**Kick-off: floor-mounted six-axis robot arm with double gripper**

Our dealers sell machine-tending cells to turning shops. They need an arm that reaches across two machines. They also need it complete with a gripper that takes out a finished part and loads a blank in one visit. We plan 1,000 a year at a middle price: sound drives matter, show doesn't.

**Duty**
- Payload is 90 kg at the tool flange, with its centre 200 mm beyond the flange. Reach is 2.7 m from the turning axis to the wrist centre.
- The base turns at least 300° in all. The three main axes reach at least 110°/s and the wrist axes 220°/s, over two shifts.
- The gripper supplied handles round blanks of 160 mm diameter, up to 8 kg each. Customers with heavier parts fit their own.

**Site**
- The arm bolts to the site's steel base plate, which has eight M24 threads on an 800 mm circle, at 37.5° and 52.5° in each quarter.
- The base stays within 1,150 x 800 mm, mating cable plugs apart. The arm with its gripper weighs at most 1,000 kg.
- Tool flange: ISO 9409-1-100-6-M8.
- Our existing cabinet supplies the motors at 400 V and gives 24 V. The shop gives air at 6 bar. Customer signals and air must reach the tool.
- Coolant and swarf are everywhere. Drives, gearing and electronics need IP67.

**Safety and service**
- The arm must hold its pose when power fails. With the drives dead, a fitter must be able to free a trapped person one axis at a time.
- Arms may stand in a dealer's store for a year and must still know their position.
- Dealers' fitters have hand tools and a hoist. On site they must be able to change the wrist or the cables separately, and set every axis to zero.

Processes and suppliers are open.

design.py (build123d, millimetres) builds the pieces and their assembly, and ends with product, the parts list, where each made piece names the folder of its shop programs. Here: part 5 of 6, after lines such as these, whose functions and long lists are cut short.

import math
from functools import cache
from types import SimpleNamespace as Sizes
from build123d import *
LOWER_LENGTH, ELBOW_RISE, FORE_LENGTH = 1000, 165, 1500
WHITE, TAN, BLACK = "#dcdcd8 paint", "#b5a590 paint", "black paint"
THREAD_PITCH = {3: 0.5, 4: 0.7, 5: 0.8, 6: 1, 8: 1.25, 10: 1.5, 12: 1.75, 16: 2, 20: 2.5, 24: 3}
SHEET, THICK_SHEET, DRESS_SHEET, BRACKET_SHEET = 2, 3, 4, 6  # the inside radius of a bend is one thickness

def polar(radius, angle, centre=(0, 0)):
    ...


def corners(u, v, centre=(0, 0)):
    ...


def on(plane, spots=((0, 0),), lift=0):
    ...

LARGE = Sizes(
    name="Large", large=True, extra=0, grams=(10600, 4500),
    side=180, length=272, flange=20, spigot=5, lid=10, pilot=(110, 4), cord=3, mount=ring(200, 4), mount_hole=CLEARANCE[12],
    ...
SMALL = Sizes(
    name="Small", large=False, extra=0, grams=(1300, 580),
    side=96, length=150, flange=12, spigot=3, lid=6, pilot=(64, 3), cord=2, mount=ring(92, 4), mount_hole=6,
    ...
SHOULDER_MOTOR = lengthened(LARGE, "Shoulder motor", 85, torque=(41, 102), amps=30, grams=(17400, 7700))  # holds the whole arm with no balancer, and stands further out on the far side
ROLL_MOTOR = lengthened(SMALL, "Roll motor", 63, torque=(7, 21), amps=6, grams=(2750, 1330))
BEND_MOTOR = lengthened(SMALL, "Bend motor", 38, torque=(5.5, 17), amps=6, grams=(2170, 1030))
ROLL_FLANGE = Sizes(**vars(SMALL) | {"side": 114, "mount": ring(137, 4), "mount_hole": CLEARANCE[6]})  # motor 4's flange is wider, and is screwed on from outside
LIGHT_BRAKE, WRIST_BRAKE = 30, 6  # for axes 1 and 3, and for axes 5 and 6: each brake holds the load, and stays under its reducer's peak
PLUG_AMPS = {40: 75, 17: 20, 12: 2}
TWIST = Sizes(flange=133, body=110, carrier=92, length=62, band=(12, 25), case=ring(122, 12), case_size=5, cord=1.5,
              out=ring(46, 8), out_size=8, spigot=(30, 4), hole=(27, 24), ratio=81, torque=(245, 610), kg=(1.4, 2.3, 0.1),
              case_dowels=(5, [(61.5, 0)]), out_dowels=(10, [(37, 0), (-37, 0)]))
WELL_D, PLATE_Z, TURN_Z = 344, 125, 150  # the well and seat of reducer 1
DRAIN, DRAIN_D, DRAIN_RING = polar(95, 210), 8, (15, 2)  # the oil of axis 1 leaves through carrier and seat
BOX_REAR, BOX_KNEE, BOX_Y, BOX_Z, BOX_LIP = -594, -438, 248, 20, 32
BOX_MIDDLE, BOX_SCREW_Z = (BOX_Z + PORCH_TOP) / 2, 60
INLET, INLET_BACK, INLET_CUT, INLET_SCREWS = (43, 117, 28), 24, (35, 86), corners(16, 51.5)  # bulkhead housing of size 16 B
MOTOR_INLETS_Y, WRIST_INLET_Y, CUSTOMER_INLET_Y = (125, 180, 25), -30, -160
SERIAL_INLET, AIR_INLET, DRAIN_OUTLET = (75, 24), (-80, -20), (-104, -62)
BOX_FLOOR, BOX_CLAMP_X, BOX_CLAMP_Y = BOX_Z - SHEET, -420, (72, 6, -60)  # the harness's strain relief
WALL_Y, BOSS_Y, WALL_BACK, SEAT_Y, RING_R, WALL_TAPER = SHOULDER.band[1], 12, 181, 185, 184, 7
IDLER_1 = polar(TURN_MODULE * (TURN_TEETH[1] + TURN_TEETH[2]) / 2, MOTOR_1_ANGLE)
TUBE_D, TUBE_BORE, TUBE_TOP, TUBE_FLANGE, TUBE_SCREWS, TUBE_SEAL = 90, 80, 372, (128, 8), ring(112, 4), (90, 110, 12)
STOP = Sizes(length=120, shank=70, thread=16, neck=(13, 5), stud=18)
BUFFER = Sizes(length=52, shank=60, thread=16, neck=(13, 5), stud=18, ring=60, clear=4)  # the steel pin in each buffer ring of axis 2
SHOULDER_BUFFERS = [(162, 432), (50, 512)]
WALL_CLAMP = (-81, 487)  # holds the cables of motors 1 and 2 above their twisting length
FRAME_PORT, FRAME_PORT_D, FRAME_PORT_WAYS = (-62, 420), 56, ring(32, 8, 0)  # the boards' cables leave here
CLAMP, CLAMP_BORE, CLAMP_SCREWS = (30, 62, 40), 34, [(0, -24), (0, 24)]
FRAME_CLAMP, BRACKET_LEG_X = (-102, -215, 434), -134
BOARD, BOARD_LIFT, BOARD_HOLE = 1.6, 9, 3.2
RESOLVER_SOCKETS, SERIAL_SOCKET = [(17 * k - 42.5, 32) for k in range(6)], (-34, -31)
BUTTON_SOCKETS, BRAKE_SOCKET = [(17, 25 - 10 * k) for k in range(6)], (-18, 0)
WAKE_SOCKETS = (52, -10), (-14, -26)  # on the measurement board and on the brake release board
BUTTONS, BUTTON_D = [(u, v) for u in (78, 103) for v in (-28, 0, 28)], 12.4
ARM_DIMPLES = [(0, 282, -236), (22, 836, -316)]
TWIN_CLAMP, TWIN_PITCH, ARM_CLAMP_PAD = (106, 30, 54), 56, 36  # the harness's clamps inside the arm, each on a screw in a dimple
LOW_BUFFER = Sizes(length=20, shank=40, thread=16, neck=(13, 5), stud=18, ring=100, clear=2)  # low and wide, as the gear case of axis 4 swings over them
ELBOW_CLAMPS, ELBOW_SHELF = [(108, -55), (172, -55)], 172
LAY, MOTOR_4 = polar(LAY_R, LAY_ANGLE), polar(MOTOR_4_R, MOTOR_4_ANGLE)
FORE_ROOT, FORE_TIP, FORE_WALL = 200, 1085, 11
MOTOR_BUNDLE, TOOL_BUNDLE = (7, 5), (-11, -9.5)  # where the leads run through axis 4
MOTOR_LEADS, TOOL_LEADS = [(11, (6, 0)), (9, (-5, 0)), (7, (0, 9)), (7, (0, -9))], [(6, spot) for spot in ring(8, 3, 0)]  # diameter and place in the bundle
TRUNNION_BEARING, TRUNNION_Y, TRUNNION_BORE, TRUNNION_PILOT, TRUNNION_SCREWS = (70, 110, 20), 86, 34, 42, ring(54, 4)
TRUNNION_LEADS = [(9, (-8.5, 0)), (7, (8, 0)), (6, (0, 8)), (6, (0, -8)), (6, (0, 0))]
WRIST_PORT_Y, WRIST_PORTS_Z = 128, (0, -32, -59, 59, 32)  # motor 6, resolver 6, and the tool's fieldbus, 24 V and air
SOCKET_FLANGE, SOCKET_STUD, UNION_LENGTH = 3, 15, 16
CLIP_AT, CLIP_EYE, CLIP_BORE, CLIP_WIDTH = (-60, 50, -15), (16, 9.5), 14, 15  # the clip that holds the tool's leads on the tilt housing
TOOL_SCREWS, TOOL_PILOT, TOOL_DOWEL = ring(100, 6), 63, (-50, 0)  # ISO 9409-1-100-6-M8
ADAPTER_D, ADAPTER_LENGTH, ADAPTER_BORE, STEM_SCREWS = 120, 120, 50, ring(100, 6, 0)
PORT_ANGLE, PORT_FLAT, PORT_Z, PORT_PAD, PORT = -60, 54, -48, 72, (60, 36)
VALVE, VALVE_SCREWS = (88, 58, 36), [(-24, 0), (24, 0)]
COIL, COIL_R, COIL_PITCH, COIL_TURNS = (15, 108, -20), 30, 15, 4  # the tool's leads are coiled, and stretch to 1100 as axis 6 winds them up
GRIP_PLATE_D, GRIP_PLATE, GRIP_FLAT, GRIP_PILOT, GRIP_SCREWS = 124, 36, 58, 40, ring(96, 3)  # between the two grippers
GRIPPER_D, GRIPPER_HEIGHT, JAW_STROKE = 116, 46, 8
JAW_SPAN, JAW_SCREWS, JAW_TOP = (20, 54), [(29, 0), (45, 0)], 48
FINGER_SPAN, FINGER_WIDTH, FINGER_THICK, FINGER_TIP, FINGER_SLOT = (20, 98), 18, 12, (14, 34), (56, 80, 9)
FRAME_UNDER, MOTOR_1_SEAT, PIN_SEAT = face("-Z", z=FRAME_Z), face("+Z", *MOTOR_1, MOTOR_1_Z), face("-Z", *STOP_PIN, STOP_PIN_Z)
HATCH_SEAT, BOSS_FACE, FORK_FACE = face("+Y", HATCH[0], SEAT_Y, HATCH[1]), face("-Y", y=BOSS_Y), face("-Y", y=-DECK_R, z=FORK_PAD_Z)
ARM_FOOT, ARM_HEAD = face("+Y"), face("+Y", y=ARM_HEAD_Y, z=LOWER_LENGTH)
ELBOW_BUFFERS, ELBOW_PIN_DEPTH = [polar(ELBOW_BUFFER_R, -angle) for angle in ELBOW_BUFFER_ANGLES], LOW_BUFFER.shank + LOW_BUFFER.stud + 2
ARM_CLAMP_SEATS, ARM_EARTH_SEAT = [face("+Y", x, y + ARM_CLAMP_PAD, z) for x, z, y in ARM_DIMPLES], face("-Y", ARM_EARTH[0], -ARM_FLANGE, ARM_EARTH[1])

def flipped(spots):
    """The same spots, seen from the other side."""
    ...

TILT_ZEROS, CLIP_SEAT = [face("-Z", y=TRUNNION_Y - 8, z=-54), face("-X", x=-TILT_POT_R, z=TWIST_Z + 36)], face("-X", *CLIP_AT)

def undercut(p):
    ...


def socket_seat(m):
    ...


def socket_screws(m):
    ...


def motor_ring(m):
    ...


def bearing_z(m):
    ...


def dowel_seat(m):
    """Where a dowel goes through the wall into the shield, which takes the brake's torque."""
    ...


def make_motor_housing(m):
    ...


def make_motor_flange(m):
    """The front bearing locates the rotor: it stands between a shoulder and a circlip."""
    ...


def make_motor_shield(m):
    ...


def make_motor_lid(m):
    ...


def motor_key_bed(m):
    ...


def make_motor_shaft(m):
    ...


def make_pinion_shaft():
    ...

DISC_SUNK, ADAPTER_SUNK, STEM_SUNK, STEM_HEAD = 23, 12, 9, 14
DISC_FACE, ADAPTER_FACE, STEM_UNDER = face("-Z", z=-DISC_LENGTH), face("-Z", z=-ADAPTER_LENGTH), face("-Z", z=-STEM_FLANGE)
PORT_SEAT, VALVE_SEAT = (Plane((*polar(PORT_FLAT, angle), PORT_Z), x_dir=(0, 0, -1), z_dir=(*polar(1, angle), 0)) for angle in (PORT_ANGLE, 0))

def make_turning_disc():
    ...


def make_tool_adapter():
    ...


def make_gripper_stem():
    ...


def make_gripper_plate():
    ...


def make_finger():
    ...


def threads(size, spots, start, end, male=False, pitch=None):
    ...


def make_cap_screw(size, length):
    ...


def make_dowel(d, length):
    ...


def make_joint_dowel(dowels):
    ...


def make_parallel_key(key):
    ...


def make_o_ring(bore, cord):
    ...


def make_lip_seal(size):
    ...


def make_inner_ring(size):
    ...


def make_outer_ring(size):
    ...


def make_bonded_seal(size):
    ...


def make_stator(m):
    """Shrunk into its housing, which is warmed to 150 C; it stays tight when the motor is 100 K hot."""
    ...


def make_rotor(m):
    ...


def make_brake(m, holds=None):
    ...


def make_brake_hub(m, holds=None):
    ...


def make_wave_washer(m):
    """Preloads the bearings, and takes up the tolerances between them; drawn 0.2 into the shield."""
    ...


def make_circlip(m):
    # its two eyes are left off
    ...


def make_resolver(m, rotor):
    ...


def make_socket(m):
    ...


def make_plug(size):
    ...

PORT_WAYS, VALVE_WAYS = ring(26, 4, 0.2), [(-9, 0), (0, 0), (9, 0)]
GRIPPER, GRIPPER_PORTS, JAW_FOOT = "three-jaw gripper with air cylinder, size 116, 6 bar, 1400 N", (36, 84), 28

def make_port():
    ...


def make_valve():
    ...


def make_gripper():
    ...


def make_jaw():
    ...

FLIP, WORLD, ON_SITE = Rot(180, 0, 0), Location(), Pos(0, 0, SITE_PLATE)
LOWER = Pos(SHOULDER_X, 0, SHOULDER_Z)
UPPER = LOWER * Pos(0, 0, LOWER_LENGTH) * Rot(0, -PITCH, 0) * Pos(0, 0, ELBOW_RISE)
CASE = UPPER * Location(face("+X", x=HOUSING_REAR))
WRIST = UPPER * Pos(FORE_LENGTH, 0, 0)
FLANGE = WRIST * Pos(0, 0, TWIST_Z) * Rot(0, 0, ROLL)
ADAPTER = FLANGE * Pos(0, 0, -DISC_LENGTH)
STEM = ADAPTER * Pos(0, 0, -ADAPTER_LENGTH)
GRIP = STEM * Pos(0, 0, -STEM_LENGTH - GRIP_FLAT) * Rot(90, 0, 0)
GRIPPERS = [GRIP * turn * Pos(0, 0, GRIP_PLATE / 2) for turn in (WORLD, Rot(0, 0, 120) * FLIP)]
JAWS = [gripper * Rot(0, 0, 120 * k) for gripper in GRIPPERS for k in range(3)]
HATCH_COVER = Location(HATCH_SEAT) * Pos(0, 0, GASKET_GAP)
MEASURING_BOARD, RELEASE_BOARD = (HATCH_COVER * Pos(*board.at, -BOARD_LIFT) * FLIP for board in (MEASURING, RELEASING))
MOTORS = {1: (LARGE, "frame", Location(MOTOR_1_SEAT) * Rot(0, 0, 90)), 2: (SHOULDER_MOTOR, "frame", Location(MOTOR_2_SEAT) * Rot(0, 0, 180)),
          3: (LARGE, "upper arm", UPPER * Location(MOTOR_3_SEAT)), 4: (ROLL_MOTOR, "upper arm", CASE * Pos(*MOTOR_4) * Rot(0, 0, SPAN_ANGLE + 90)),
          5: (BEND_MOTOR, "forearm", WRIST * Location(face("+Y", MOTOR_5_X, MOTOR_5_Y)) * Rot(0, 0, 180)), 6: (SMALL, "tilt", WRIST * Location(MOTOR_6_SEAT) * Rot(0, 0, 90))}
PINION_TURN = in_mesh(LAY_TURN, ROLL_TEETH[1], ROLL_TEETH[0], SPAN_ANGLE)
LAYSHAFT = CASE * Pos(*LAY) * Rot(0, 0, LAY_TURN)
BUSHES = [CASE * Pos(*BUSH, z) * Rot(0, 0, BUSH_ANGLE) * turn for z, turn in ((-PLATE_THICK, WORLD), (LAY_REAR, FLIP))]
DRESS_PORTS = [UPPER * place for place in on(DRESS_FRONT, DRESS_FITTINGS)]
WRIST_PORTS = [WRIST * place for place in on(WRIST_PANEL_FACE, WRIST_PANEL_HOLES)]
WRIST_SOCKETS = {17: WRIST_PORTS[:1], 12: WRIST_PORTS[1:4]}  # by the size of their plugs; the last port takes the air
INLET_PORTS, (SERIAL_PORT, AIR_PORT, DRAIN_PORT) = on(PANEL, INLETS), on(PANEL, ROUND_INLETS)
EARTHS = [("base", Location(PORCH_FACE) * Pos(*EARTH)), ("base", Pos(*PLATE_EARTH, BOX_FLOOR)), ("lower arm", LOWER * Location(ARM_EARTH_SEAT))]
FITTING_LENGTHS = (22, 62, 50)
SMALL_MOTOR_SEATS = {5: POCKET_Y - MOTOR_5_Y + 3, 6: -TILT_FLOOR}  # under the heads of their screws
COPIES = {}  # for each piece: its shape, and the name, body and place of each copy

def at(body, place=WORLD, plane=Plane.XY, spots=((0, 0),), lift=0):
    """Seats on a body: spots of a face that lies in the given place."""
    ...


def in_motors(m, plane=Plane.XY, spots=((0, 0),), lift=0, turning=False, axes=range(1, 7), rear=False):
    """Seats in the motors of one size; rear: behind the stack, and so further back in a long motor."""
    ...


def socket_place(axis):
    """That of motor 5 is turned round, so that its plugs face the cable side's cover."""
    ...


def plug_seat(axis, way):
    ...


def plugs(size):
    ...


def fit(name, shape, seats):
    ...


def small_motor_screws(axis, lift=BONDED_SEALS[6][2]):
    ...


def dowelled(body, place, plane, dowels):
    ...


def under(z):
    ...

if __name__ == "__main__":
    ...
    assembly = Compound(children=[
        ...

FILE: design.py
        *fit("Twist carrier dowel", make_joint_dowel(TWIST.out_dowels), dowelled("tool", FLANGE, under(0), TWIST.out_dowels)),  # Twist carrier dowel
        *fit("Turning disc", make_turning_disc(), at("tool", FLANGE)),  # Turning disc
        *fit("Disc screw", make_cap_screw(8, 35), at("tool", FLANGE, DISC_FACE, TWIST.out, -DISC_SUNK)),  # Disc screw
        *fit("Tool dowel", make_dowel(8, 20), at("tool", ADAPTER, spots=[TOOL_DOWEL], lift=-12)),  # Tool dowel
        *fit("Tool adapter", make_tool_adapter(), at("tool", ADAPTER)),  # Tool adapter
        *fit("Adapter screw", make_cap_screw(8, 120), at("tool", ADAPTER, ADAPTER_FACE, TOOL_SCREWS, -ADAPTER_SUNK)),  # Adapter screw
        *fit("Air port", make_port(), at("tool", ADAPTER, PORT_SEAT)),  # Air port
        *fit("Valve block", make_valve(), at("tool", ADAPTER, VALVE_SEAT)),  # Valve block
        *fit("Valve screw", make_cap_screw(6, 40), at("tool", ADAPTER, VALVE_SEAT, VALVE_SCREWS, VALVE[2] - 6)),  # Valve screw
        *fit("Gripper stem", make_gripper_stem(), at("tool", STEM)),  # Gripper stem
        *fit("Stem screw", make_cap_screw(8, 30), at("tool", STEM, STEM_UNDER, STEM_SCREWS, -STEM_SUNK)),  # Stem screw
        *fit("Neck screw", make_cap_screw(16, 120), at("tool", STEM, lift=-STEM_HEAD)),  # Neck screw
        *fit("Gripper plate", make_gripper_plate(), at("tool", GRIP)),  # Gripper plate
        *fit("Gripper", make_gripper(), [("tool", place) for place in GRIPPERS]),  # Gripper
        *fit("Gripper screw", make_cap_screw(6, 50), [spot for place in GRIPPERS for spot in at("tool", place, spots=GRIP_SCREWS, lift=GRIPPER_HEIGHT - 8)]),  # Gripper screw
        *fit("Jaw", make_jaw(), [(f"jaw {k}", place) for k, place in enumerate(JAWS, 1)]),  # Jaw
        *fit("Finger", make_finger(), [(f"jaw {k}", place * Pos(0, 0, JAW_TOP)) for k, place in enumerate(JAWS, 1)]),  # Finger
        *fit("Finger screw", make_cap_screw(6, 16), [spot for k, place in enumerate(JAWS, 1) for spot in at(f"jaw {k}", place, spots=JAW_SCREWS, lift=JAW_TOP + FINGER_THICK - 6)]),  # Finger screw

        *fit("Large housing", make_motor_housing(LARGE), in_motors(LARGE, axes=(1, 3))),  # Large housing
        *fit("Shoulder motor housing", make_motor_housing(SHOULDER_MOTOR), in_motors(LARGE, axes=[2])),  # Shoulder motor housing
        *fit("Large flange", make_motor_flange(LARGE), in_motors(LARGE)),  # Large flange
        *fit("Large shield", make_motor_shield(LARGE), in_motors(LARGE, rear=True)),  # Large shield
        *fit("Large dowel", make_dowel(*LARGE.dowel), in_motors(LARGE, dowel_seat(LARGE), lift=-LARGE.dowel[1], rear=True)),  # Large dowel
        *fit("Large wave washer", make_wave_washer(LARGE), in_motors(LARGE, lift=LARGE.shield[0] + LARGE.rear[2], rear=True)),  # Large wave washer
        *fit("Large lid", make_motor_lid(LARGE), in_motors(LARGE, rear=True)),  # Large lid
        *fit("Large stator", make_stator(LARGE), in_motors(LARGE, axes=(1, 3))),  # Large stator
        *fit("Shoulder motor stator", make_stator(SHOULDER_MOTOR), in_motors(LARGE, axes=[2])),  # Shoulder motor stator
        *fit("Large rotor", make_rotor(LARGE), in_motors(LARGE, turning=True, axes=(1, 3))),  # Large rotor
        *fit("Shoulder motor rotor", make_rotor(SHOULDER_MOTOR), in_motors(LARGE, turning=True, axes=[2])),  # Shoulder motor rotor
        *fit("Large front outer ring", make_outer_ring(LARGE.front), in_motors(LARGE, lift=bearing_z(LARGE))),  # Large front outer ring
        *fit("Large front inner ring", make_inner_ring(LARGE.front), in_motors(LARGE, lift=bearing_z(LARGE), turning=True)),  # Large front inner ring
        *fit("Large circlip", make_circlip(LARGE), in_motors(LARGE, lift=LARGE.flange + LARGE.spigot)),  # Large circlip
        *fit("Large rear outer ring", make_outer_ring(LARGE.rear), in_motors(LARGE, lift=LARGE.shield[0], rear=True)),  # Large rear outer ring
        *fit("Large rear inner ring", make_inner_ring(LARGE.rear), in_motors(LARGE, lift=LARGE.shield[0], turning=True, rear=True)),  # Large rear inner ring
        *fit("Large seal", make_lip_seal(LARGE.seal), in_motors(LARGE, under(LARGE.seal[2] - LARGE.pilot[1]))),  # Large seal
        *fit("Large ring", make_o_ring(*motor_ring(LARGE)), in_motors(LARGE, lift=LARGE.cord / 4)),  # Large ring
        *fit("Light brake", make_brake(LARGE, LIGHT_BRAKE), in_motors(LARGE, axes=(1, 3), rear=True)),  # Light brake
        *fit("Light brake hub", make_brake_hub(LARGE, LIGHT_BRAKE), in_motors(LARGE, turning=True, axes=(1, 3), rear=True)),  # Light brake hub
        *fit("Large brake", make_brake(LARGE), in_motors(LARGE, axes=[2], rear=True)),  # Large brake
        *fit("Large brake hub", make_brake_hub(LARGE), in_motors(LARGE, turning=True, axes=[2], rear=True)),  # Large brake hub
        *fit("Large brake screw", make_cap_screw(6, 50), in_motors(LARGE, spots=LARGE.brake_screws, lift=LARGE.shield[1] + LARGE.brake[2], rear=True)),  # Large brake screw
        *fit("Large resolver", make_resolver(LARGE, rotor=False), in_motors(LARGE, rear=True)),  # Large resolver
        *fit("Large resolver rotor", make_resolver(LARGE, rotor=True), in_motors(LARGE, turning=True, rear=True)),  # Large resolver rotor
        *fit("Large flange screw", make_cap_screw(6, 25), in_motors(LARGE, under(LARGE.tie + 1), flipped(LARGE.ties))),  # Large flange screw
        *fit("Large lid screw", make_cap_screw(6, 16), in_motors(LARGE, spots=LARGE.ties, lift=LARGE.length - LARGE.tie, rear=True)),  # Large lid screw
        *fit("Large socket", make_socket(LARGE), in_motors(LARGE, socket_seat(LARGE), rear=True)),  # Large socket
        *fit("Large socket screw", make_cap_screw(4, 35), in_motors(LARGE, socket_seat(LARGE), socket_screws(LARGE), LARGE.socket[2] - 4, rear=True)),  # Large socket screw
        *fit("Roll motor housing", make_motor_housing(ROLL_MOTOR), in_motors(SMALL, axes=[4])),  # Roll motor housing
        *fit("Bend motor housing", make_motor_housing(BEND_MOTOR), in_motors(SMALL, axes=[5])),  # Bend motor housing
        *fit("Small housing", make_motor_housing(SMALL), in_motors(SMALL, axes=[6])),  # Small housing
        *fit("Small flange", make_motor_flange(SMALL), in_motors(SMALL, axes=(5, 6))),  # Small flange
        *fit("Roll flange", make_motor_flange(ROLL_FLANGE), in_motors(SMALL, axes=[4])),  # Roll flange
        *fit("Small shield", make_motor_shield(SMALL), in_motors(SMALL, rear=True)),  # Small shield
        *fit("Small dowel", make_dowel(*SMALL.dowel), in_motors(SMALL, dowel_seat(SMALL), lift=-SMALL.dowel[1], rear=True)),  # Small dowel
        *fit("Small wave washer", make_wave_washer(SMALL), in_motors(SMALL, lift=SMALL.shield[0] + SMALL.rear[2], rear=True)),  # Small wave washer
        *fit("Small lid", make_motor_lid(SMALL), in_motors(SMALL, rear=True)),  # Small lid
        *fit("Roll motor stator", make_stator(ROLL_MOTOR), in_motors(SMALL, axes=[4])),  # Roll motor stator
        *fit("Bend motor stator", make_stator(BEND_MOTOR), in_motors(SMALL, axes=[5])),  # Bend motor stator
        *fit("Small stator", make_stator(SMALL), in_motors(SMALL, axes=[6])),  # Small stator
        *fit("Roll motor rotor", make_rotor(ROLL_MOTOR), in_motors(SMALL, turning=True, axes=[4])),  # Roll motor rotor
        *fit("Bend motor rotor", make_rotor(BEND_MOTOR), in_motors(SMALL, turning=True, axes=[5])),  # Bend motor rotor
        *fit("Small rotor", make_rotor(SMALL), in_motors(SMALL, turning=True, axes=[6])),  # Small rotor
        *fit("Small front outer ring", make_outer_ring(SMALL.front), in_motors(SMALL, lift=bearing_z(SMALL))),  # Small front outer ring
        *fit("Small front inner ring", make_inner_ring(SMALL.front), in_motors(SMALL, lift=bearing_z(SMALL), turning=True)),  # Small front inner ring
        *fit("Small circlip", make_circlip(SMALL), in_motors(SMALL, lift=SMALL.flange + SMALL.spigot)),  # Small circlip
        *fit("Small rear outer ring", make_outer_ring(SMALL.rear), in_motors(SMALL, lift=SMALL.shield[0], rear=True)),  # Small rear outer ring
        *fit("Small rear inner ring", make_inner_ring(SMALL.rear), in_motors(SMALL, lift=SMALL.shield[0], turning=True, rear=True)),  # Small rear inner ring
        *fit("Small seal", make_lip_seal(SMALL.seal), in_motors(SMALL, under(SMALL.seal[2] - SMALL.pilot[1]))),  # Small seal
        *fit("Small ring", make_o_ring(*motor_ring(SMALL)), in_motors(SMALL, lift=SMALL.cord / 4)),  # Small ring
        *fit("Small brake", make_brake(SMALL), in_motors(SMALL, axes=[4], rear=True)),  # Small brake
        *fit("Small brake hub", make_brake_hub(SMALL), in_motors(SMALL, turning=True, axes=[4], rear=True)),  # Small brake hub
        *fit("Wrist brake", make_brake(SMALL, WRIST_BRAKE), in_motors(SMALL, axes=(5, 6), rear=True)),  # Wrist brake
        *fit("Wrist brake hub", make_brake_hub(SMALL, WRIST_BRAKE), in_motors(SMALL, turning=True, axes=(5, 6), rear=True)),  # Wrist brake hub
        *fit("Small brake screw", make_cap_screw(4, 35), in_motors(SMALL, spots=SMALL.brake_screws, lift=SMALL.shield[1] + SMALL.brake[2], rear=True)),  # Small brake screw
        *fit("Small resolver", make_resolver(SMALL, rotor=False), in_motors(SMALL, rear=True)),  # Small resolver
        *fit("Small resolver rotor", make_resolver(SMALL, rotor=True), in_motors(SMALL, turning=True, rear=True)),  # Small resolver rotor
        *fit("Small flange screw", make_cap_screw(4, 16), in_motors(SMALL, under(SMALL.tie + 1), flipped(SMALL.ties))),  # Small flange screw
        *fit("Small lid screw", make_cap_screw(4, 10), in_motors(SMALL, spots=SMALL.ties, lift=SMALL.length - SMALL.tie, rear=True)),  # Small lid screw

        *fit("Small socket", make_socket(SMALL), [(MOTORS[axis][1], socket_place(axis)) for axis in (4, 5, 6)]),  # Small socket
        *fit("Small socket screw", make_cap_screw(4, 25), in_motors(SMALL, socket_seat(SMALL), socket_screws(SMALL), SMALL.socket[2] - 4, rear=True)),  # Small socket screw
        *fit("Large shaft", make_motor_shaft(LARGE), in_motors(LARGE, turning=True, axes=(1, 3))),  # Large shaft
        *fit("Shoulder motor shaft", make_motor_shaft(SHOULDER_MOTOR), in_motors(LARGE, turning=True, axes=[2])),  # Shoulder motor shaft
        *fit("Large key", make_parallel_key(LARGE.key), in_motors(LARGE, motor_key_bed(LARGE), turning=True)),  # Large key
        *fit("Large motor screw", make_cap_screw(12, 35), in_motors(LARGE, spots=LARGE.mount, lift=LARGE.flange)),  # Large motor screw
        *fit("Pinion shaft", make_pinion_shaft(), at("rotor 4", CASE * Pos(*MOTOR_4) * Rot(0, 0, PINION_TURN))),  # Pinion shaft
        *fit("Bend motor shaft", make_motor_shaft(BEND_MOTOR), in_motors(SMALL, turning=True, axes=[5])),  # Bend motor shaft
        *fit("Small shaft", make_motor_shaft(SMALL), in_motors(SMALL, turning=True, axes=[6])),  # Small shaft
        *fit("Small key", make_parallel_key(SMALL.key), in_motors(SMALL, motor_key_bed(SMALL), turning=True, axes=(5, 6))),  # Small key
        *fit("Motor screw seal", make_bonded_seal(6), [spot for axis in SMALL_MOTOR_SEATS for spot in small_motor_screws(axis, 0)]),  # Motor screw seal
        *fit("Roll motor screw", make_cap_screw(6, 22), in_motors(SMALL, spots=ROLL_FLANGE.mount, lift=SMALL.flange, axes=[4])),  # Roll motor screw
        *fit("Bend motor screw", make_cap_screw(6, 30), small_motor_screws(5)),  # Bend motor screw
        *fit("Twist motor screw", make_cap_screw(6, 20), small_motor_screws(6)),  # Twist motor screw
        *fit("Plug M40", make_plug(40), plugs(40)),  # Plug M40
        *fit("Plug M17", make_plug(17), plugs(17)),  # Plug M17
        *fit("Plug M12", make_plug(12), plugs(12)),  # Plug M12
    ])


    # ============================================================ harness
    def legs(body, place, *points):
        return [(body, (place * Pos(*point)).position) for point in points]

    def beside(route, u, v):
        """A route that keeps its distance from another, without twist."""
        points, side, out = [point for _, point in route], Vector(0.1, 1, 0), []
        ways = [(b - a).normalized() for a, b in zip(points, points[1:])]
        for (body, point), before, after in zip(route, ways[:1] + ways, ways + ways[-1:]):
            way = (before + after).normalized()
            side = (side - way * side.dot(way)).normalized()
            out.append((body, point + side * u + way.cross(side) * v))
        return out

    def cable(d, route, finish="black rubber", sweep=200):
        """Rounds each corner of a route as widely as its legs allow."""
        points = [point for _, point in route]
        ways, lengths = [(b - a).normalized() for a, b in zip(points, points[1:])], [(b - a).length for a, b in zip(points, points[1:])]
        wants = [0, *(sweep * math.tan(math.radians(a.get_angle(b)) / 2) for a, b in zip(ways, ways[1:])), 0]
        shares = [min(1, length / (a + b + 1e-6)) for length, a, b in zip(lengths, wants, wants[1:])]
        through = [(route[0][0], points[0], ways[0])]
        for k in range(1, len(ways)):
            reach = wants[k] * min(shares[k - 1], shares[k])
            for point, way in ((points[k] - ways[k - 1] * reach, ways[k - 1]), (points[k] + ways[k] * reach, ways[k])):
                if min((point - through[-1][1]).length, (point - points[-1]).length) > d:
                    through.append((route[k][0], point, way))
        through.append((route[-1][0], points[-1], ways[-1]))
        return {"d": d, "finish": finish, "through": [[body, [round(c, 1) for c in point + ON_SITE.position], [round(c, 3) for c in way]] for body, point, way in through]}

    def to_plug(axis, way, reach):
        m, body, _ = MOTORS[axis]
        back = 2 * m.plugs[way][0]
        return legs(body, plug_seat(axis, way), (0, 0, back + reach), (0, 0, back))

    def from_board(board, spot, k):
        """From a socket on a board, out through the frame's port."""
        x, z = polar(16, 45 * k, FRAME_PORT)
        return legs("frame", board, (*spot, BOARD + 6), (*spot, 50 + 5 * k)) + legs("frame", WORLD, *((x, y, z) for y in (125 - 5 * k, WALL_Y + 18, WALL_Y - 4, WALL_Y - 30)))

    def through_clamp(body, place, *centre):
        return legs(body, place * Pos(*centre), (-CLAMP[0] / 2, 0, 0), (CLAMP[0] / 2, 0, 0))

    def from_inlet(y, z, back=INLET_BACK):
        return legs("base", WORLD, (BOX_REAR - SHEET + back, y, z), (BOX_REAR + 58, y, z))

    def up_the_tube(y, z, clamp_y, tube_x, tube_y, back=INLET_BACK):
        """From the connector plate through a clamp, under the base and up through reducer 1."""
        low, held = 56 - tube_x, (clamp_y, BOX_FLOOR + CLAMP[2] / 2)
        return (from_inlet(y, z, back) + legs("base", WORLD, (BOX_CLAMP_X - 58, *held)) + through_clamp("base", WORLD, BOX_CLAMP_X, *held)
                + legs("base", WORLD, (-350, *held), (-200, tube_y, low), (tube_x, tube_y, low), (tube_x, tube_y, TURN_Z - 10)) + legs("frame", WORLD, (tube_x, tube_y, TUBE_TOP - 8)))

    def up_the_arm(x):
        """From the foot's mouth through one side of both twin clamps to the head's."""
        side, half = math.copysign(TWIN_PITCH / 2, x), TWIN_CLAMP[1] / 2
        foot, head = (legs("lower arm", LOWER * Location(plane), *((side, v, TWIN_CLAMP[2] / 2) for v in (100, half, -half, -half - 20))) for plane in ARM_CLAMP_SEATS)
        return legs("lower arm", LOWER, (x, -128, 60)) + foot + head + legs("lower arm", LOWER, (x + 2, -256, 940))

    def along_the_wall(x, rise):
        """From the cable tube through the wall clamp, and round the wall's edge."""
        y, z = WALL_Y - CLAMP[2] / 2, WALL_CLAMP[1] + rise
        return legs("frame", WORLD, (x, y, z)) + through_clamp("frame", WORLD, WALL_CLAMP[0], y, z)[::-1] + legs("frame", WORLD, (-145, y, z))

    def through_axis_4(bundle, spot, *way_in):
        """Over the given points, then along the liner and through the grommet in the forearm's tip."""
        mouth = legs("upper arm", UPPER, (-205, *bundle), (-190, *bundle))
        inside = legs("forearm", UPPER, (FORE_ROOT, *bundle), (FORE_TIP + 10, *bundle), (FORE_TIP + 24, *bundle))
        return beside((legs("upper arm", UPPER, *way_in) + mouth)[::-1], spot[0], -spot[1])[::-1] + beside(inside, *spot)

    def over_the_elbow(clamp):
        return through_clamp("upper arm", UPPER * Pos(*ELBOW_CLAMPS[clamp], ELBOW_SHELF + CLAMP[2] / 2) * Rot(0, 0, 90), 0, 0, 0)

    def sleeved(trunk):
        """From the twin clamp in the arm's head to the clamp over the elbow."""
        return cable(CLAMP_BORE + 2, trunk[-8:-1], "black plastic")

    def to_motor_5(way, z, over):
        """Along the motor's side, and back over its lid in a loop, which lets the plug be drawn."""
        plug, crest = (WRIST.inverse() * plug_seat(5, way)).position, 152
        return legs("forearm", WRIST, (-345, -6, z / 3), (-270, 40, z), (-204, 40, z), (-204, crest, over), (plug.X, crest, plug.Z)) + to_plug(5, way, 10)[1:]

    def to_motor_6(way):
        """Out of the trunnion, and up along the motor."""
        return legs("tilt", WRIST, (TRUNNION_LEADS[way][1][0], (WRIST.inverse() * plug_seat(6, way)).position.Y, 0)) + to_plug(6, way, 8)

    def round_the_trunnion(port, spot, y, z):
        """From the panel in a loop, which takes the twist of axis 5, and through the trunnion."""
        u, v = spot
        return (legs("forearm", port, (0, 0, -SOCKET_STUD), (0, 0, -40)) + legs("forearm", WRIST, (-30, y, z), (62, y, z), (62, y, -v), (u, y, -v))
                + legs("tilt", WRIST, (u, TRUNNION_Y + 18, -v), (u, TRUNNION_Y + 4, -v)))

    power_trunk = (up_the_tube(WRIST_INLET_Y, BOX_MIDDLE - 10, BOX_CLAMP_Y[1], -14, -16) + legs("frame", WORLD, (-14, -16, 458), (-130, -32, 444), (-280, -62, 434), (-270, -200, 452), (-175, -215, 494))
                   + through_clamp("frame", Pos(FRAME_CLAMP), 0, 0, 1.5 * CLAMP[2]) + legs("frame", WORLD, (20, -218, 496), (120, -212, 535), (188, -188, 612)) + up_the_arm(-42)
                   + legs("upper arm", UPPER, (-48, -268, -90), (-8, -248, 40), (45, -195, 138), (108, -130, 192)) + over_the_elbow(0))
    signal_start = up_the_tube(CUSTOMER_INLET_Y, BOX_MIDDLE, BOX_CLAMP_Y[2], 18, -12) + legs("frame", WORLD, (18, -12, 428), (-40, -76, 412))
    signal_trunk = (signal_start + legs("frame", WORLD, (-140, -70, 402), (-245, -95, 404), (-235, -205, 432), (-165, -215, 454))
                    + through_clamp("frame", Pos(FRAME_CLAMP), 0, 0, 0.5 * CLAMP[2]) + legs("frame", WORLD, (45, -236, 460), (165, -224, 510), (242, -188, 605)) + up_the_arm(20)
                    + legs("upper arm", UPPER, (38, -268, -100), (80, -238, 8), (128, -190, 125), (172, -132, 192)) + over_the_elbow(1))
    motor_2_plugs_y = socket_place(2).position.Y
    motor_trunk = up_the_tube(MOTOR_INLETS_Y[0], BOX_MIDDLE - 22, BOX_CLAMP_Y[0], -8, 22)
    power = {axis: beside(power_trunk, *spot) for axis, spot in {3: (-7, -1), 4: (7, 5), 5: (6, -7), 6: (-2, 11.5)}.items()}
    power |= {1: beside(motor_trunk, 0, 9), 2: beside(motor_trunk, 0, -9)}
    for axis, y in enumerate(MOTOR_INLETS_Y, 1):
        power[axis][:2] = from_inlet(y, BOX_MIDDLE - 22)
    arm_earth = [leg for leg in beside(power_trunk, -4, -13) if leg[0] in ("base", "frame")]
    signal = {axis: from_board(MEASURING_BOARD, RESOLVER_SOCKETS[axis - 1], axis) for axis in MOTORS}
    for axis, spot in {3: (-7.5, 9.8), 4: (0, 10.5), 5: (7.5, 9.8), 6: (4, -9.8)}.items():
        signal[axis] += legs("frame", WORLD, (-60 - 2 * axis, -40, 395 + 4 * axis)) + beside(signal_trunk, *spot)[len(signal_start):]
    bus, customer, air = (beside(signal_trunk, *spot) for spot in ((-4, -9.8), (-6.2, 0), (6.2, 0)))
    air[:2] = legs("base", AIR_PORT, (0, 0, -16), (0, 0, -70))
    to_wrist = [through_axis_4(MOTOR_BUNDLE, spot, (70, 200, 190), (-120, 215, 180), (-256, 215, 170), (-256, 215, MOTOR_BUNDLE[1]), (-256, *MOTOR_BUNDLE)) for _, spot in MOTOR_LEADS]
    to_tool = [through_axis_4(TOOL_BUNDLE, spot, (20, 22, -368), (-130, 12, -376), (-285, -35, -345), (-352, -50, -270), (-372, -56, -190), (-345, -56, -115), (-285, -32, -38), (-245, *TOOL_BUNDLE))
               for _, spot in TOOL_LEADS]
    plug_ends = [SOCKET_FLANGE + 2 * size for size, ports in WRIST_SOCKETS.items() for _ in ports] + [UNION_LENGTH]
    to_panel = [legs("forearm", WRIST, (-352, y - 68, 0.4 * z), (-290, y, z), (-231, WRIST_PORT_Y - 10, 1.2 * z)) + legs("forearm", port, (0, 0, end + 18), (0, 0, end))
                for port, end, (y, z) in zip(WRIST_PORTS, plug_ends, ((95, 2), (82, -30), (69, -41), (69, 40), (83, 34)))]
    to_tilt = [round_the_trunnion(port, spot, y, z) for port, (_, spot), (y, z) in zip(WRIST_PORTS, TRUNNION_LEADS, ((146, -62), (130, -62), (138, -62), (130, 62), (138, 62)))]
    coil = [(*polar(COIL_R, 180 - 45 * k, COIL), COIL[2] - COIL_PITCH * k / 8) for k in range(8 * COIL_TURNS + 3)]
    tool_lead = (legs("tilt", WRIST, (0, 66, -4), (0, 67, 40), (-8, 84, 74)) + legs("tilt", WRIST * Location(CLIP_SEAT), *((CLIP_EYE[0], v, CLIP_EYE[1]) for v in (-84, -10, 10, 30)))
                 + legs("tilt", WRIST, (-46, 68, -120)) + legs("tool", ADAPTER, (-18, 72, COIL[2]), *coil, (72, COIL[1] + COIL_R, coil[-1][2]), (72, 70, PORT_Z)))
    tool_hose = legs("tool", ADAPTER * Location(PORT_SEAT), (0, 0, PORT[1] + 28)) + legs("tool", WRIST, (112, -108, -285), (122, -70, -345))
    inner_hose = (legs("tool", ADAPTER * Location(VALVE_SEAT), (0, 0, 0), (0, 0, -26)) + legs("tool", ADAPTER, (0, 0, PORT_Z))
                  + legs("tool", ADAPTER * Location(PORT_SEAT), (0, 0, -26), (0, 0, -14)))
    DRESS_LOOPS = [((200, 60, 150), (235, 150, 20), (195, 140, -165), (150, 60, -300)), ((215, 60, 170), (275, 130, -40), (350, 60, -230), (290, 20, -362)),
                   ((230, 50, 175), (295, 120, -60), (368, 80, -245), (300, 40, -400))]

    # Supply, all from the cabinet, which holds the drives, the contactors and the two-channel stop circuit that cuts them:
    #   400 V three-phase from six drives: motor inlets (80 A), cables 1 to 3 (6 mm2), M40 plugs (75 A), motor 2 (30 A, 75 A peak), motors 1 and 3 (18 A, 54 A peak);
    #     wrist inlet (40 A), cables 4 to 6 (1.5 mm2), M17 plugs (20 A), motors 4 and 5 (6 A, 18 A peak), motor 6 (4 A, 12 A peak);
    #     cable 6 ends at the wrist's panel, and 41 goes on from there
    #   earth: a core in each of cables 1 to 6 to its motor's socket, and cables 35 to 37 from the inlets to screws of their own in base, connector plate and lower arm
    #   24 V 10 A for the brakes (4.8 A in all): a pair in each of cables 1 to 6; cables 38 to 40 bring those of axes 1 to 3 to the wrist inlet,
    #     where the brake release board taps all six by cable 13 and clamps each at 37 V; its buttons, fused at 5 A, hang on cables 18 to 23;
    #     whenever a brake is fed, cable 46 wakes the measurement board;
    #     in a power cut a battery pack takes the cabinet's place at the wrist inlet, and feeds the buttons
    #   24 V 0.3 A and RS-485: serial inlet, cable 14, measurement board, which reads on from a 3.6 V cell; resolvers and thermistors 1 to 6 by cables 7 to 12
    #     and, from the wrist's panel, 42: twisted pairs in screens, which are earthed at the board
    #   fieldbus, 24 V 5 A and air at 6 bar: cables 15 to 17 to the dress box, 24 to 26 on to the wrist's panel, 43 to 45 to the valve block, hoses 31 to 34 to the air port, 27 to 30 to the grippers
    cables = [
        cable(16, power[1] + along_the_wall(-17, -8) + legs("frame", WORLD, (-143, 200, 490), (-140, 370, 570)) + to_plug(1, 0, 66)),
        cable(16, power[2] + along_the_wall(1, 8) + legs("frame", WORLD, (-136, 190, 530), (-112, 330, 640), (-84, motor_2_plugs_y, 662)) + to_plug(2, 0, 50)),
        cable(16, power[3] + legs("upper arm", UPPER, (115, 70, 190), (175, 210, 110), (266, 305, -30)) + to_plug(3, 0, 70)),
        cable(11, power[4] + legs("upper arm", UPPER, (100, 20, 196), (20, 70, 196), (-84, 90, 176)) + to_plug(4, 0, 50)),
        cable(11, power[5] + legs("upper arm", UPPER, (104, 60, 196)) + to_wrist[0] + to_motor_5(0, -73, -33)),
        cable(9, power[6] + legs("upper arm", UPPER, (112, 70, 204)) + to_wrist[1] + to_panel[0]),
        cable(7, signal[1] + legs("frame", WORLD, (-62, -12, 440), (-100, -6, 460), (-146, 24, 464), (-146, 200, 474), (-150, 296, 548)) + to_plug(1, 1, 54)),
        cable(7, signal[2] + legs("frame", WORLD, (-66, -18, 452), (-100, -12, 500), (-124, 40, 516), (-116, 190, 540), (-92, 330, 612), (-50, motor_2_plugs_y, 627)) + to_plug(2, 1, 70)),
        cable(7, signal[3] + legs("upper arm", UPPER, (176, 70, 186), (205, 210, 90), (240, 310, -40)) + to_plug(3, 1, 80)),
        cable(7, signal[4] + legs("upper arm", UPPER, (165, 20, 200), (40, 90, 196), (-76, 116, 180)) + to_plug(4, 1, 52)),
        cable(7, signal[5] + legs("upper arm", UPPER, (165, 80, 200)) + to_wrist[2] + to_motor_5(1, 65, 38)),
        cable(7, signal[6] + legs("upper arm", UPPER, (172, 90, 184)) + to_wrist[3] + to_panel[1]),
        cable(8, up_the_tube(WRIST_INLET_Y + 8, BOX_MIDDLE + 16, BOX_CLAMP_Y[0] + 11.5, 16, 20) + legs("frame", WORLD, (16, 20, 420), (-20, -12, 440), (-52, -12, 420)) + from_board(RELEASE_BOARD, BRAKE_SOCKET, 0)[::-1]),
        cable(7, up_the_tube(SERIAL_INLET[0], BOX_MIDDLE + SERIAL_INLET[1], BOX_CLAMP_Y[0] - 11.5, 26, 12, 16) + legs("frame", WORLD, (26, 12, 405), (-20, -18, 420), (-51, -14, 409)) + from_board(MEASURING_BOARD, SERIAL_SOCKET, 7)[::-1]),
        *(cable(d, route + legs("upper arm", UPPER, *loop) + legs("upper arm", port, (0, 0, length + 24), (0, 0, length)))
          for d, route, loop, port, length in zip((7, 12, 12), (bus, customer, air), DRESS_LOOPS, DRESS_PORTS, FITTING_LENGTHS)),
        *(cable(3, legs("frame", HATCH_COVER, (*button, -16), (*button, -42)) + legs("frame", RELEASE_BOARD, (*socket, 33), (*socket, BOARD + 6)))
          for button, socket in zip(sorted(BUTTONS, key=lambda spot: spot[1]), BUTTON_SOCKETS)),
        *(cable(6, legs("upper arm", port, (0, 0, -16), (0, 0, -38)) + to_tool[k] + to_panel[k + 2]) for k, port in enumerate(DRESS_PORTS)),
        *(cable(6, legs("tool", ADAPTER * Location(PORT_SEAT), (*way, PORT[1] - 6)) + beside(tool_hose, *polar(4.4, 90 * k))
                + legs("tool", GRIPPERS[k // 2] * Rot(0, 0, GRIPPER_PORTS[k % 2]), (GRIPPER_D / 2 + 44, 0, 14), (GRIPPER_D / 2 + 12, 0, 14))) for k, way in enumerate(PORT_WAYS)),
        *(cable(4, beside(inner_hose, *spot)) for spot in corners(2.1, 2.1)),
        *(cable(6, from_inlet(y, BOX_MIDDLE + 14) + legs(*lug, (-12, 0, 70), (-12, 0, 16)), "green rubber") for y, lug in zip(MOTOR_INLETS_Y, EARTHS[:2])),
        cable(5, arm_earth + legs(*EARTHS[2], (-12, 0, 90), (-12, 0, 16)), "green rubber"),
        *(cable(4, from_inlet(y, BOX_MIDDLE + z) + from_inlet(WRIST_INLET_Y, BOX_MIDDLE + z)[::-1]) for y, z in zip(MOTOR_INLETS_Y, (34, 39, 29))),
        cable(9, to_tilt[0] + to_motor_6(0)),
        cable(7, to_tilt[1] + to_motor_6(1)),
        *(cable(6, to_tilt[k + 2] + beside(tool_lead, *spot) + legs("tool", ADAPTER * Location(VALVE_SEAT), (VALVE_WAYS[k][0], VALVE[1] / 2, VALVE[2] / 2)))
          for k, (_, spot) in enumerate(TOOL_LEADS)),
        cable(3, legs("frame", RELEASE_BOARD, (*WAKE_SOCKETS[1], BOARD + 6), (*WAKE_SOCKETS[1], 28)) + legs("frame", MEASURING_BOARD, (*WAKE_SOCKETS[0], 28), (*WAKE_SOCKETS[0], BOARD + 6))),
        # the drain hose of axis 1
        cable(14, legs("base", Pos(*DRAIN, 0), (0, 0, PLATE_Z - 22), (0, 0, 50)) + legs("base", WORLD, (-260, -100, 46), (-460, -100, 45)) + legs("base", DRAIN_PORT, (0, 0, -60), (0, 0, -16))),
        # polyamide wear sleeves, which take the rub of both bundles on the lower arm when axis 3 folds back
        sleeved(power_trunk), sleeved(signal_trunk)]
    for m, body, place in MOTORS.values():  # inside each motor: the leads of stator, brake and resolver
        coil, tail = m.core[1] + m.winding, m.resolver_z + m.resolver[2]
        (x, z), rim, d = m.outlet_at, m.resolver[1] / 2, m.lead[1] / 3 + 2
        leads = [(d, (m.lead[0], 0, coil), (m.lead[0], 0, z), (x, 0, z)), (2, (m.brake[1] / 2, -4, z - 4), (x, -4, z - 4)), (2, (rim, 4, tail - 4), (m.brake[1] / 2 + 2, 4, tail - 4), (m.stator / 2 - 2, 4, z + 3), (x, 4, z + 3))]
        cables += [cable(d, legs(body, place, *points), "grey rubber") for d, *points in leads]

    # ============================================================ order of assembly
    def copies(name, share=(0, 1)):
        """All copies of a piece, or one of so many equal shares of them."""
        every = COPIES[name].copies
        return every[share[0] * len(every) // share[1]:(share[0] + 1) * len(every) // share[1]]

    def names(*pieces, share=(0, 1)):
        return [copy.name for piece in pieces for copy in copies(piece, share)]

    def axis_of(place, sign=1):
        return [round(sign * c, 6) for c in place.z_axis.direction]

    def put(*pieces, way=1, travel=None, share=(0, 1)):
        """way: along or against the first piece's own z, or a direction."""
        size = COPIES[pieces[0]].shape.bounding_box(optimal=False).size.Z
        return {"put": names(*pieces, share=share), "from": axis_of(copies(pieces[0], share)[0].place, way) if way in (1, -1) else list(way), "travel": travel or round(size + 20)}

    def first(*pieces, share=(0, 1)):
        return {"put": names(*pieces, share=share)}

    def sideways(piece, centre):
        """Screws that are brought in from the side, and then driven along their axis."""
        reach = COPIES[piece].shape.bounding_box().size.Z + 3
        outward = [(copy.place * Pos(0, 0, (copy.place.inverse() * centre).position.Z)).position - centre.position for copy in copies(piece)]
        return [{"put": [copy.name], "path": [list(copy.place.z_axis.direction * reach), list(way.normalized() * 80)]} for copy, way in zip(copies(piece), outward)]

    def unit(name, steps, way, travel):
        """Built aside, then put in as one."""
        return [{"group": name, "steps": steps}, {"put": ["@" + name], "from": list(way), "travel": travel}]

    def bearing(name, way, travel=60, share=(0, 1)):
        return put(f"{name} outer ring", f"{name} inner ring", way=way, travel=travel, share=share)

    def own(axis):
        """A motor's share of the housings, stators, rotors and shafts of its length."""
        alike = [k for k in MOTORS if MOTORS[k][0] is MOTORS[axis][0]]
        return alike.index(axis), len(alike)

    def motor(axis, *gearing):
        m, _, place = MOTORS[axis]
        size, one = "Large" if m.large else "Small", ((axis - 1) % 3, 3)
        mine, of_keyed = own(axis), one if m.large else (axis - 5, 2)
        spindle = "Pinion shaft" if axis == 4 else f"{m.name} shaft"

        def part(*pieces, way=1, travel=None):
            return put(*(f"{size} {piece}" for piece in pieces), way=way, travel=travel, share=one)

        flange = ("Roll flange", (0, 1)) if axis == 4 else (f"{size} flange", of_keyed)
        front = [first(flange[0], share=flange[1]), bearing(f"{size} front", 1, 60, one), part("circlip"), part("ring", way=-1)]
        # a sleeve presses the front bearing on by its inner ring, through the seal's empty seat
        rotor = [first(spindle, share=mine), put(f"{m.name} rotor", travel=m.length, share=mine), bearing(f"{size} rear", 1, 100, one),
                 *unit(f"flange {axis}", front, axis_of(place, -1), 100), part("seal", travel=80)]
        brake = {1: ("Light brake", (0, 2)), 2: ("Large brake", (0, 1)), 3: ("Light brake", (1, 2)),
                 4: ("Small brake", (0, 1)), 5: ("Wrist brake", (0, 2)), 6: ("Wrist brake", (1, 2))}[axis]
        steps = [first(f"{m.name} housing", share=mine), put(f"{m.name} stator", way=-1, travel=m.length, share=mine),
                 *unit(f"shield {axis}", [first(f"{size} shield", share=one), part("wave washer", way=-1, travel=40)], axis_of(place), m.length // 2), part("dowel"),
                 *unit(f"rotor {axis}", rotor, axis_of(place, -1), m.length), part("flange screw"),
                 put(brake[0], f"{brake[0]} hub", travel=m.length // 2, share=brake[1]), part("brake screw", travel=m.length // 2), part("resolver", "resolver rotor", travel=60),
                 part("lid"), part("lid screw"), part("socket"), part("socket screw")]
        keyed = [put(f"{size} key", share=of_keyed)] if axis != 4 else []
        return unit(f"motor {axis}", steps + keyed + list(gearing), axis_of(place), 260)

    def plugs_at(*seats):
        return [{"put": [copy.name], "from": axis_of(copy.place), "travel": 12} for place in seats for size in PLUG_AMPS for copy in copies(f"Plug M{size}")
                if (copy.place.position - place.position).length < SOCKET_FLANGE + 1]

    def plugged(axis):
        return plugs_at(plug_seat(axis, 0), plug_seat(axis, 1))

    def reducer(name, *more):
        return [first(f"{name} case", f"{name} carrier", *more), put(f"{name} ring", way=-1 if name == "Bend" else 1, travel=120), put(f"{name} case dowel"), put(f"{name} carrier dowel")]

    def buffered(name):
        return [put(f"{name} pin", way=-1), put(f"{name} buffer")]

    def sealed(screw, axis):
        return [put("Motor screw seal", share=(axis - 5, 2)), put(screw, travel=80 if axis == 6 else None)]

    def singly(piece):
        return [put(piece, share=(k, len(copies(piece)))) for k in range(len(copies(piece)))]

    def earthed(k):
        return [put("Earth lug", share=(k, 3)), put("Earth screw", share=(k, 3))]

    def bushed(k):
        half = (k, 2)
        steps = [first("Lay bush", share=half), put("Bush ring", way=-1, share=half), put("Lay outer ring", way=-1, travel=40, share=half)]
        return [*unit(f"bush {k + 1}", steps, axis_of(BUSHES[k]), 40), put("Bush washer", share=half), put("Bush screw", share=half)]

    def into_the_arm(k, lift, mouth):
        """A twin clamp comes in by the nearer mouth."""
        return {"put": names("Arm clamp", share=(k, 2)), "path": [[0, lift, 0], [0, 0, mouth - ARM_DIMPLES[k][1]], [0, -160, 0]]}

    UP, DOWN, NEAR_SIDE, FAR_SIDE, BACK = (0, 0, 1), (0, 0, -1), (0, -1, 0), (0, 1, 0), (-1, 0, 0)
    FORWARD, BACKWARD, TOOL_UP, TOOL_DOWN = axis_of(CASE), axis_of(CASE, -1), axis_of(FLANGE), axis_of(FLANGE, -1)
    HALVES = (0, 2), (1, 2)
    turn_unit = [
        first("Frame"), put("Tube seal", travel=100), put("Turn spacer", travel=80), {"group": "turn idler", "steps": [first("Turn idler"), bearing("Turn idler", -1)]},
        {"put": ["@turn idler"], "path": [[0, 0, 0.5], [-IDLER_1[0], -IDLER_1[1], 0], [0, 0, -120]]}, *unit("turn pin", [first("Turn pin"), put("Pin ring")], UP, 120),
        *unit("reducer 1", [*reducer("Turn", "Input sleeve"), put("Centre gear"), put("Sleeve screw")], DOWN, 120), put("Turn screw"), put("Stop pin", way=-1),
        *unit("cable tube", [first("Cable tube"), put("Tube ring", travel=240)], DOWN, 260), put("Tube screw"), put("Drain ring", way=-1),
        *unit("base", [first("Base"), put("Base bumper")], DOWN, 160), put("Base screw", travel=180), put("Drain nipple", travel=160)]
    box = [
        *(step for half in HALVES for step in unit(f"box side {half[0] + 1}", [first("Box side", share=half), put("Lip nut", share=half)], BACK, 300)),
        put("Porch screw"), *earthed(0),
        *unit("connector plate", [first("Connector plate"), put("Rim nut"), put("Floor nut"), put("Motor inlet", "Wrist inlet", "Customer inlet"), put("Inlet screw"), put("Inlet nut"),
                                  put("Serial inlet", "Air inlet", "Drain outlet"), put("Panel nut")], BACK, 300),
        put("Panel screw"), *earthed(1)]
    frame = [
        *unit("reducer 2", reducer("Shoulder"), NEAR_SIDE, 400), put("Shoulder screw"),
        *motor(1, put("Turn pinion", way=-1), put("Turn washer"), put("Turn pinion screw")), put("Large motor screw", share=(0, 3), travel=300), *plugged(1),
        *motor(2, put("Shoulder input gear", way=-1), put("Shoulder input screw")), put("Large motor screw", share=(1, 3), travel=300), *plugged(2),
        *singly("Frame plug"), *buffered("Shoulder"), put("Blind plug"), put("Fork pad"), put("Pad screw"),
        *unit("frame bracket", [first("Frame bracket"), put("Frame bracket nut")], UP, 120), put("Frame bracket screw")]
    # The layshaft's roller bearings come apart: on the bench, the inner rings are pressed onto the shaft and the outer rings into the bushes.
    # A cradle then holds layshaft and roll wheel in mesh, and they slide in together.
    layshaft = [first("Layshaft"), put("Lay key"), put("Lay wheel", travel=50), *(put(piece, share=half) for half in HALVES for piece in ("Lay shim", "Lay inner ring"))]
    upper_arm = [
        first("Arm housing"), bearing("Front", 1, 100), put("Front seal", way=-1), bearing("Rear", -1),
        *unit("forearm", [first("Hollow shaft"), put("Root dowel"), put("Forearm", way=FORWARD, travel=40), put("Root screw"), put("Tip dowel")], FORWARD, 300),
        *unit("shaft tail", [first("Shaft tail"), put("Preload shim", travel=80), *(put("Tail dowel", share=half) for half in HALVES)], BACKWARD, 150),
        put("Plate dowel", way=-1), *unit("gear plate", [first("Gear plate"), *bushed(0), put("Case dowel")], BACKWARD, 100),
        put("Plate screw"), *unit("roll gears", [first("Roll wheel"), *unit("layshaft", layshaft, (LAYSHAFT.position - CASE.position).normalized(), 100)], BACKWARD, 80), put("Wheel screw"),
        *unit("gear cover", [first("Gear cover"), put("Rear seal", travel=100)], BACKWARD, 100), put("Case screw"), *bushed(1), put("Shaft liner", way=-1),
        *motor(4), put("Roll motor screw", travel=170), *plugged(4), *unit("reducer 3", reducer("Elbow"), NEAR_SIDE, 120), put("Elbow screw"),
        *motor(3, put("Elbow input gear", way=-1), put("Elbow input screw")), put("Large motor screw", share=(2, 3), travel=300), *plugged(3),
        *singly("Housing plug"),
        *unit("elbow bracket", [first("Elbow bracket"), put("Elbow bracket nut")], NEAR_SIDE, 100), put("Elbow bracket screw"),
        *unit("dress box", [first("Dress box"), put("Bus coupling", "Customer coupling", "Air coupling"), put("Dress nut", travel=20)], TOOL_DOWN, 60), put("Dress screw")]
    tilt = [first("Tilt housing"), *motor(6, put("Twist input gear", way=-1), put("Twist input screw"), *plugged(6)), *sealed("Twist motor screw", 6),
            *unit("reducer 6", reducer("Twist"), TOOL_DOWN, 80), put("Twist screw"), put("Turning disc", way=-1), put("Disc screw"), *singly("Tilt plug"), put("Lead clip"), put("Clip screw")]
    gear_cheek, cable_cheek = ([put(piece, share=half) for piece in ("Wrist gasket", "Wrist cover", "Rim screw", "Wrist plug")] for half in HALVES)
    wrist = [
        first("Wrist housing"), *unit("tilt", tilt, FORWARD, 240), *unit("reducer 5", [*reducer("Bend", "Input shaft"), put("Bend key")], NEAR_SIDE, 100), put("Bend screw", travel=70),
        put("Tilt seal", travel=60), put("Tilt screw"), put("Trunnion", travel=80), bearing("Trunnion", 1), put("Trunnion cap", travel=40), put("Trunnion screw"),
        put("Trunnion grommet", travel=80), *motor(5), *sealed("Bend motor screw", 5), put("Bend pinion", way=-1), put("Bend wheel"), put("Bend washer"), put("Bend hub screw"),
        *unit("bend idler", [first("Bend idler"), bearing("Bend idler", 1), put("Bend pin")], NEAR_SIDE, 40), put("Bend pin screw"),
        *unit("wrist panel", [first("Wrist panel"), put("Wrist socket M17", "Wrist socket M12", "Wrist union"), put("Wrist nut M20", "Wrist nut M12")], FAR_SIDE, 60), put("Wrist panel screw", travel=50),
        *gear_cheek]
    closing = [
        *plugged(5), *plugs_at(*WRIST_PORTS), *cable_cheek, put("Cable guard"), put("Guard sleeve", travel=90), put("Guard screw", travel=90), put("Elbow clamp"), put("Elbow clamp screw"),
        into_the_arm(1, 3, LOWER_LENGTH), into_the_arm(0, 50, 0), put("Arm clamp screw"), *earthed(2),
        *singly("Frame clamp"), put("Frame clamp screw"), put("Wall clamp"), put("Wall clamp screw"), put("Port grommet"), put("Board gasket"),
        *unit("boards", [first("Board cover"), put("Standoff", way=-1), put("Brake button"), put("Button nut"), put("Button guard"), put("Button guard seal"), put("Button guard screw"),
                         put("Measurement board", "Brake release board"), put("Board screw")], FAR_SIDE, 60),
        put("Hatch screw"), put("Box clamp"), put("Box clamp screw"), put("Box lid"), put("Lid screw")]
    grippers = [first("Gripper plate"), put("Gripper stem"), put("Neck screw")]
    tool = [
        *unit("adapter", [first("Tool adapter"), put("Tool dowel"), put("Air port"), put("Valve block"), put("Valve screw")], TOOL_DOWN, 40), put("Adapter screw"),
        *unit("stem", grippers, TOOL_DOWN, 40), *sideways("Stem screw", STEM),
        *(step for half in HALVES for step in (put("Gripper", "Jaw", share=half), put("Gripper screw", share=half), put("Finger", share=half), put("Finger screw", share=half)))]

    # Cap screws are of class 12.9 and go in with threadlocker; the metal joints of motors and oil baths get flange sealant. Each of the six baths is filled at the end.
    # The wrist is wired on the bench as far as its panel. The harness is drawn in last, and plugs into that panel and into motor 5 under the cable side's cover,
    # so that wrist and harness can each be changed alone; then clamps and covers close on it. The bushes of axis 4 are set at the tightest place of the roll wheel.
    order = [first("Floor pad"), *unit("turn unit", turn_unit, UP, 100), put("Floor washer"), put("Floor bolt"), *box, *frame,
             *unit("lower arm", [first("Lower arm"), *buffered("Elbow")], NEAR_SIDE, 400), put("Arm foot screw", travel=240),
             *unit("upper arm", upper_arm, FAR_SIDE, 200), put("Arm head screw", travel=180), put("Tip grommet"),
             *unit("wrist", wrist, FORWARD, 60), *sideways("Tip screw", WRIST), *tool, *closing]

    # ============================================================ the product
    def joined(piece, into, how):
        """Pairs the copies of a piece with those of its host, body by body and in their order."""
        joins = []
        for body in dict.fromkeys(copy.body for copy in copies(piece)):
            guests, hosts = ([copy.name for name in group for copy in copies(name) if copy.body == body] for group in ([piece], into))
            joins += [[guest, hosts[k * len(hosts) // len(guests)], how] for k, guest in enumerate(guests)]
        return joins

    PRESS_FITS = {
        ("Box side",): ["Lip nut"], ("Connector plate",): ["Rim nut", "Floor nut"], ("Frame",): ["Turn pin", "Tube seal", "Port grommet"],
        ("Shoulder pin",): ["Shoulder buffer"], ("Elbow pin",): ["Elbow buffer"], ("Frame bracket",): ["Frame bracket nut"], ("Board cover",): ["Standoff"], ("Elbow bracket",): ["Elbow bracket nut"],
        ("Arm housing",): ["Front outer ring", "Rear outer ring", "Front seal", "Plate dowel"], ("Gear plate",): ["Case dowel"], ("Gear cover",): ["Rear seal"],
        ("Lay bush",): ["Lay outer ring"], ("Roll wheel",): ["Shaft liner"], ("Cable guard",): ["Guard sleeve"],
        ("Layshaft",): ["Lay inner ring", "Lay key", "Lay wheel"], ("Hollow shaft",): ["Front inner ring", "Root dowel"], ("Shaft tail",): ["Rear inner ring", "Tail dowel"], ("Forearm",): ["Tip dowel", "Tip grommet"],
        ("Bend pin",): ["Bend idler inner ring"], ("Trunnion",): ["Trunnion inner ring", "Trunnion grommet"],
        ("Input shaft",): ["Bend key"], ("Tool adapter",): ["Tool dowel"]}
    PRESS_FITS |= {(f"{name} {part}",): [f"{name} {part} dowel"] for name in ("Turn", "Shoulder", "Elbow", "Bend", "Twist") for part in ("case", "carrier")}
    BONDS = {("Turn idler",): ["Turn idler outer ring"], ("Bend idler",): ["Bend idler outer ring"]}  # with retaining compound
    for size, motors, spindles, flanges, brakes in (
            ("Large", (LARGE, SHOULDER_MOTOR), ("Large shaft", "Shoulder motor shaft"), ("Large flange",), ("Light brake", "Large brake")),
            ("Small", (ROLL_MOTOR, BEND_MOTOR, SMALL), ("Pinion shaft", "Bend motor shaft", "Small shaft"), ("Small flange", "Roll flange"), ("Small brake", "Wrist brake"))):
        for hosts, pieces in {tuple(f"{m.name} housing" for m in motors): ("shield", "dowel"), flanges: ("front outer ring", "seal"), brakes: ("resolver",),
                              spindles: ("front inner ring", "rear inner ring", "key")}.items():
            PRESS_FITS[hosts] = [f"{size} {piece}" for piece in pieces]
        PRESS_FITS |= {(f"{m.name} housing",): [f"{m.name} stator"] for m in motors}
        PRESS_FITS[spindles] += [f"{m.name} rotor" for m in motors] + [f"{brake} hub" for brake in brakes]
        BONDS[spindles] = [f"{size} resolver rotor"]

    IRON, LIGHT, BAR, GEAR, STEEL = "ductile iron", "aluminium A356", "aluminium 6061-T6", "case-hardening steel 16MnCr5", "alloy steel 42CrMo4"
    MADE = {
        (IRON, WHITE): ["Base", "Frame", "Lower arm", "Arm housing", "Wrist housing", "Tilt housing"], (IRON, "steel"): ["Hollow shaft"],
        (LIGHT, WHITE): ["Gear plate", "Gear cover", "Forearm", "Wrist cover"], ("PC-ABS", "black plastic"): ["Cable guard"],
        ("aluminium 6063-T6", WHITE): ["Large housing", "Shoulder motor housing", "Roll motor housing", "Bend motor housing", "Small housing"],
        (BAR, WHITE): ["Large flange", "Small flange", "Roll flange", "Large lid", "Small lid"],
        (BAR, "aluminium"): ["Large shield", "Small shield"], (BAR, TAN): ["Tool adapter"], ("aluminium 7075-T6", BLACK): ["Gripper plate"],
        (GEAR, "steel"): ["Centre gear", "Turn idler", "Turn pinion", "Roll wheel", "Layshaft", "Lay wheel", "Pinion shaft", "Bend pinion", "Bend idler", "Bend wheel"],
        (STEEL, "steel"): ["Large shaft", "Shoulder motor shaft", "Bend motor shaft", "Small shaft", "Turn pin", "Turn spacer", "Bend pin", "Shaft tail", "Trunnion"],
        (STEEL, WHITE): ["Stop pin"], (STEEL, BLACK): ["Shoulder pin", "Elbow pin", "Gripper stem"],
        (STEEL, TAN): ["Turning disc"], ("steel C45", "zinc steel"): ["Floor pad", "Cable tube", "Lay bush", "Finger"],
        ("steel DC01", WHITE): ["Box side", "Connector plate", "Box lid", "Board cover"], ("steel DC01", "zinc steel"): ["Trunnion cap", "Wrist panel"],
        ("mild steel S235", WHITE): ["Elbow bracket", "Button guard"], ("mild steel S235", BLACK): ["Frame bracket", "Dress box", "Fork pad"],
        ("rubber NBR", "black rubber"): ["Board gasket", "Wrist gasket"], ("FR4", "green plastic"): ["Measurement board", "Brake release board"]}
    pieces = {name: {"folder": name.lower().replace(" ", "_"), "material": material, "finish": finish} for (material, finish), group in MADE.items() for name in group}
    pieces |= {name: {"bought": piece.shape.label, **piece.shape.facts} for name, piece in COPIES.items() if name not in pieces}

    def seats_of(pin, plane, spots=((0, 0),)):
        return [{"male": False, "d": pin.thread, "pitch": THREAD_PITCH[pin.thread], "from": list(mouth.position), "to": list(floor.position)}
                for mouth, floor in zip(on(plane, spots, -pin.shank), on(plane, spots, -pin.shank - pin.stud - 1))]

    for name, pin in (("Stop pin", STOP), ("Shoulder pin", BUFFER), ("Elbow pin", LOW_BUFFER)):
        pieces[name]["threads"] = threads(pin.thread, [(0, 0)], undercut(pin)[2], pin.shank + pin.stud, male=True)
    pieces["Frame"]["threads"] = seats_of(STOP, PIN_SEAT) + seats_of(BUFFER, BOSS_FACE, SHOULDER_BUFFERS)
    pieces["Lower arm"]["threads"] = seats_of(LOW_BUFFER, ARM_HEAD, ELBOW_BUFFERS)
    bodies = {}
    for piece in COPIES.values():
        for copy in piece.copies:
            bodies.setdefault(copy.body, []).append(copy.name)

    def hinge(name, fixed, moving, place, limits=None, pose=0):
        limited = {"range": [end - pose for end in limits]} if limits else {}
        return {"name": name, "type": "hinge", "on": fixed, "moves": moving, "at": list((ON_SITE * place).position), "axis": axis_of(place), **limited}

    def geared(follower, driver, ratio, *between, **more):
        return {"follows": follower, "drive": driver, "ratio": ratio, "between": [names(piece)[0] for piece in between], **more}

    def driven(axis, rated, peak, speed):
        m = MOTORS[axis][0]
        return {"joint": f"axis {axis}", "by": names(f"{m.name} stator", f"{m.name} rotor", share=own(axis)), "rated": rated, "peak": peak, "speed": speed, "brake": True}

    def pose(*angles, near=0, far=0):
        return {f"axis {k}": angle for k, angle in enumerate(angles, 1)} | {f"jaw {k}": -JAW_STROKE * (near if k < 4 else far) for k in range(1, 7)}

    product = {
        "name": "Six-axis industrial robot, 90 kg, 2.7 m, with a double gripper",
        "yearly": 1000,
        "pieces": pieces,
        "bodies": bodies,
        "joins": [join for how, table in (("press", PRESS_FITS), ("glue", BONDS)) for into, group in table.items() for piece in group for join in joined(piece, into, how)],
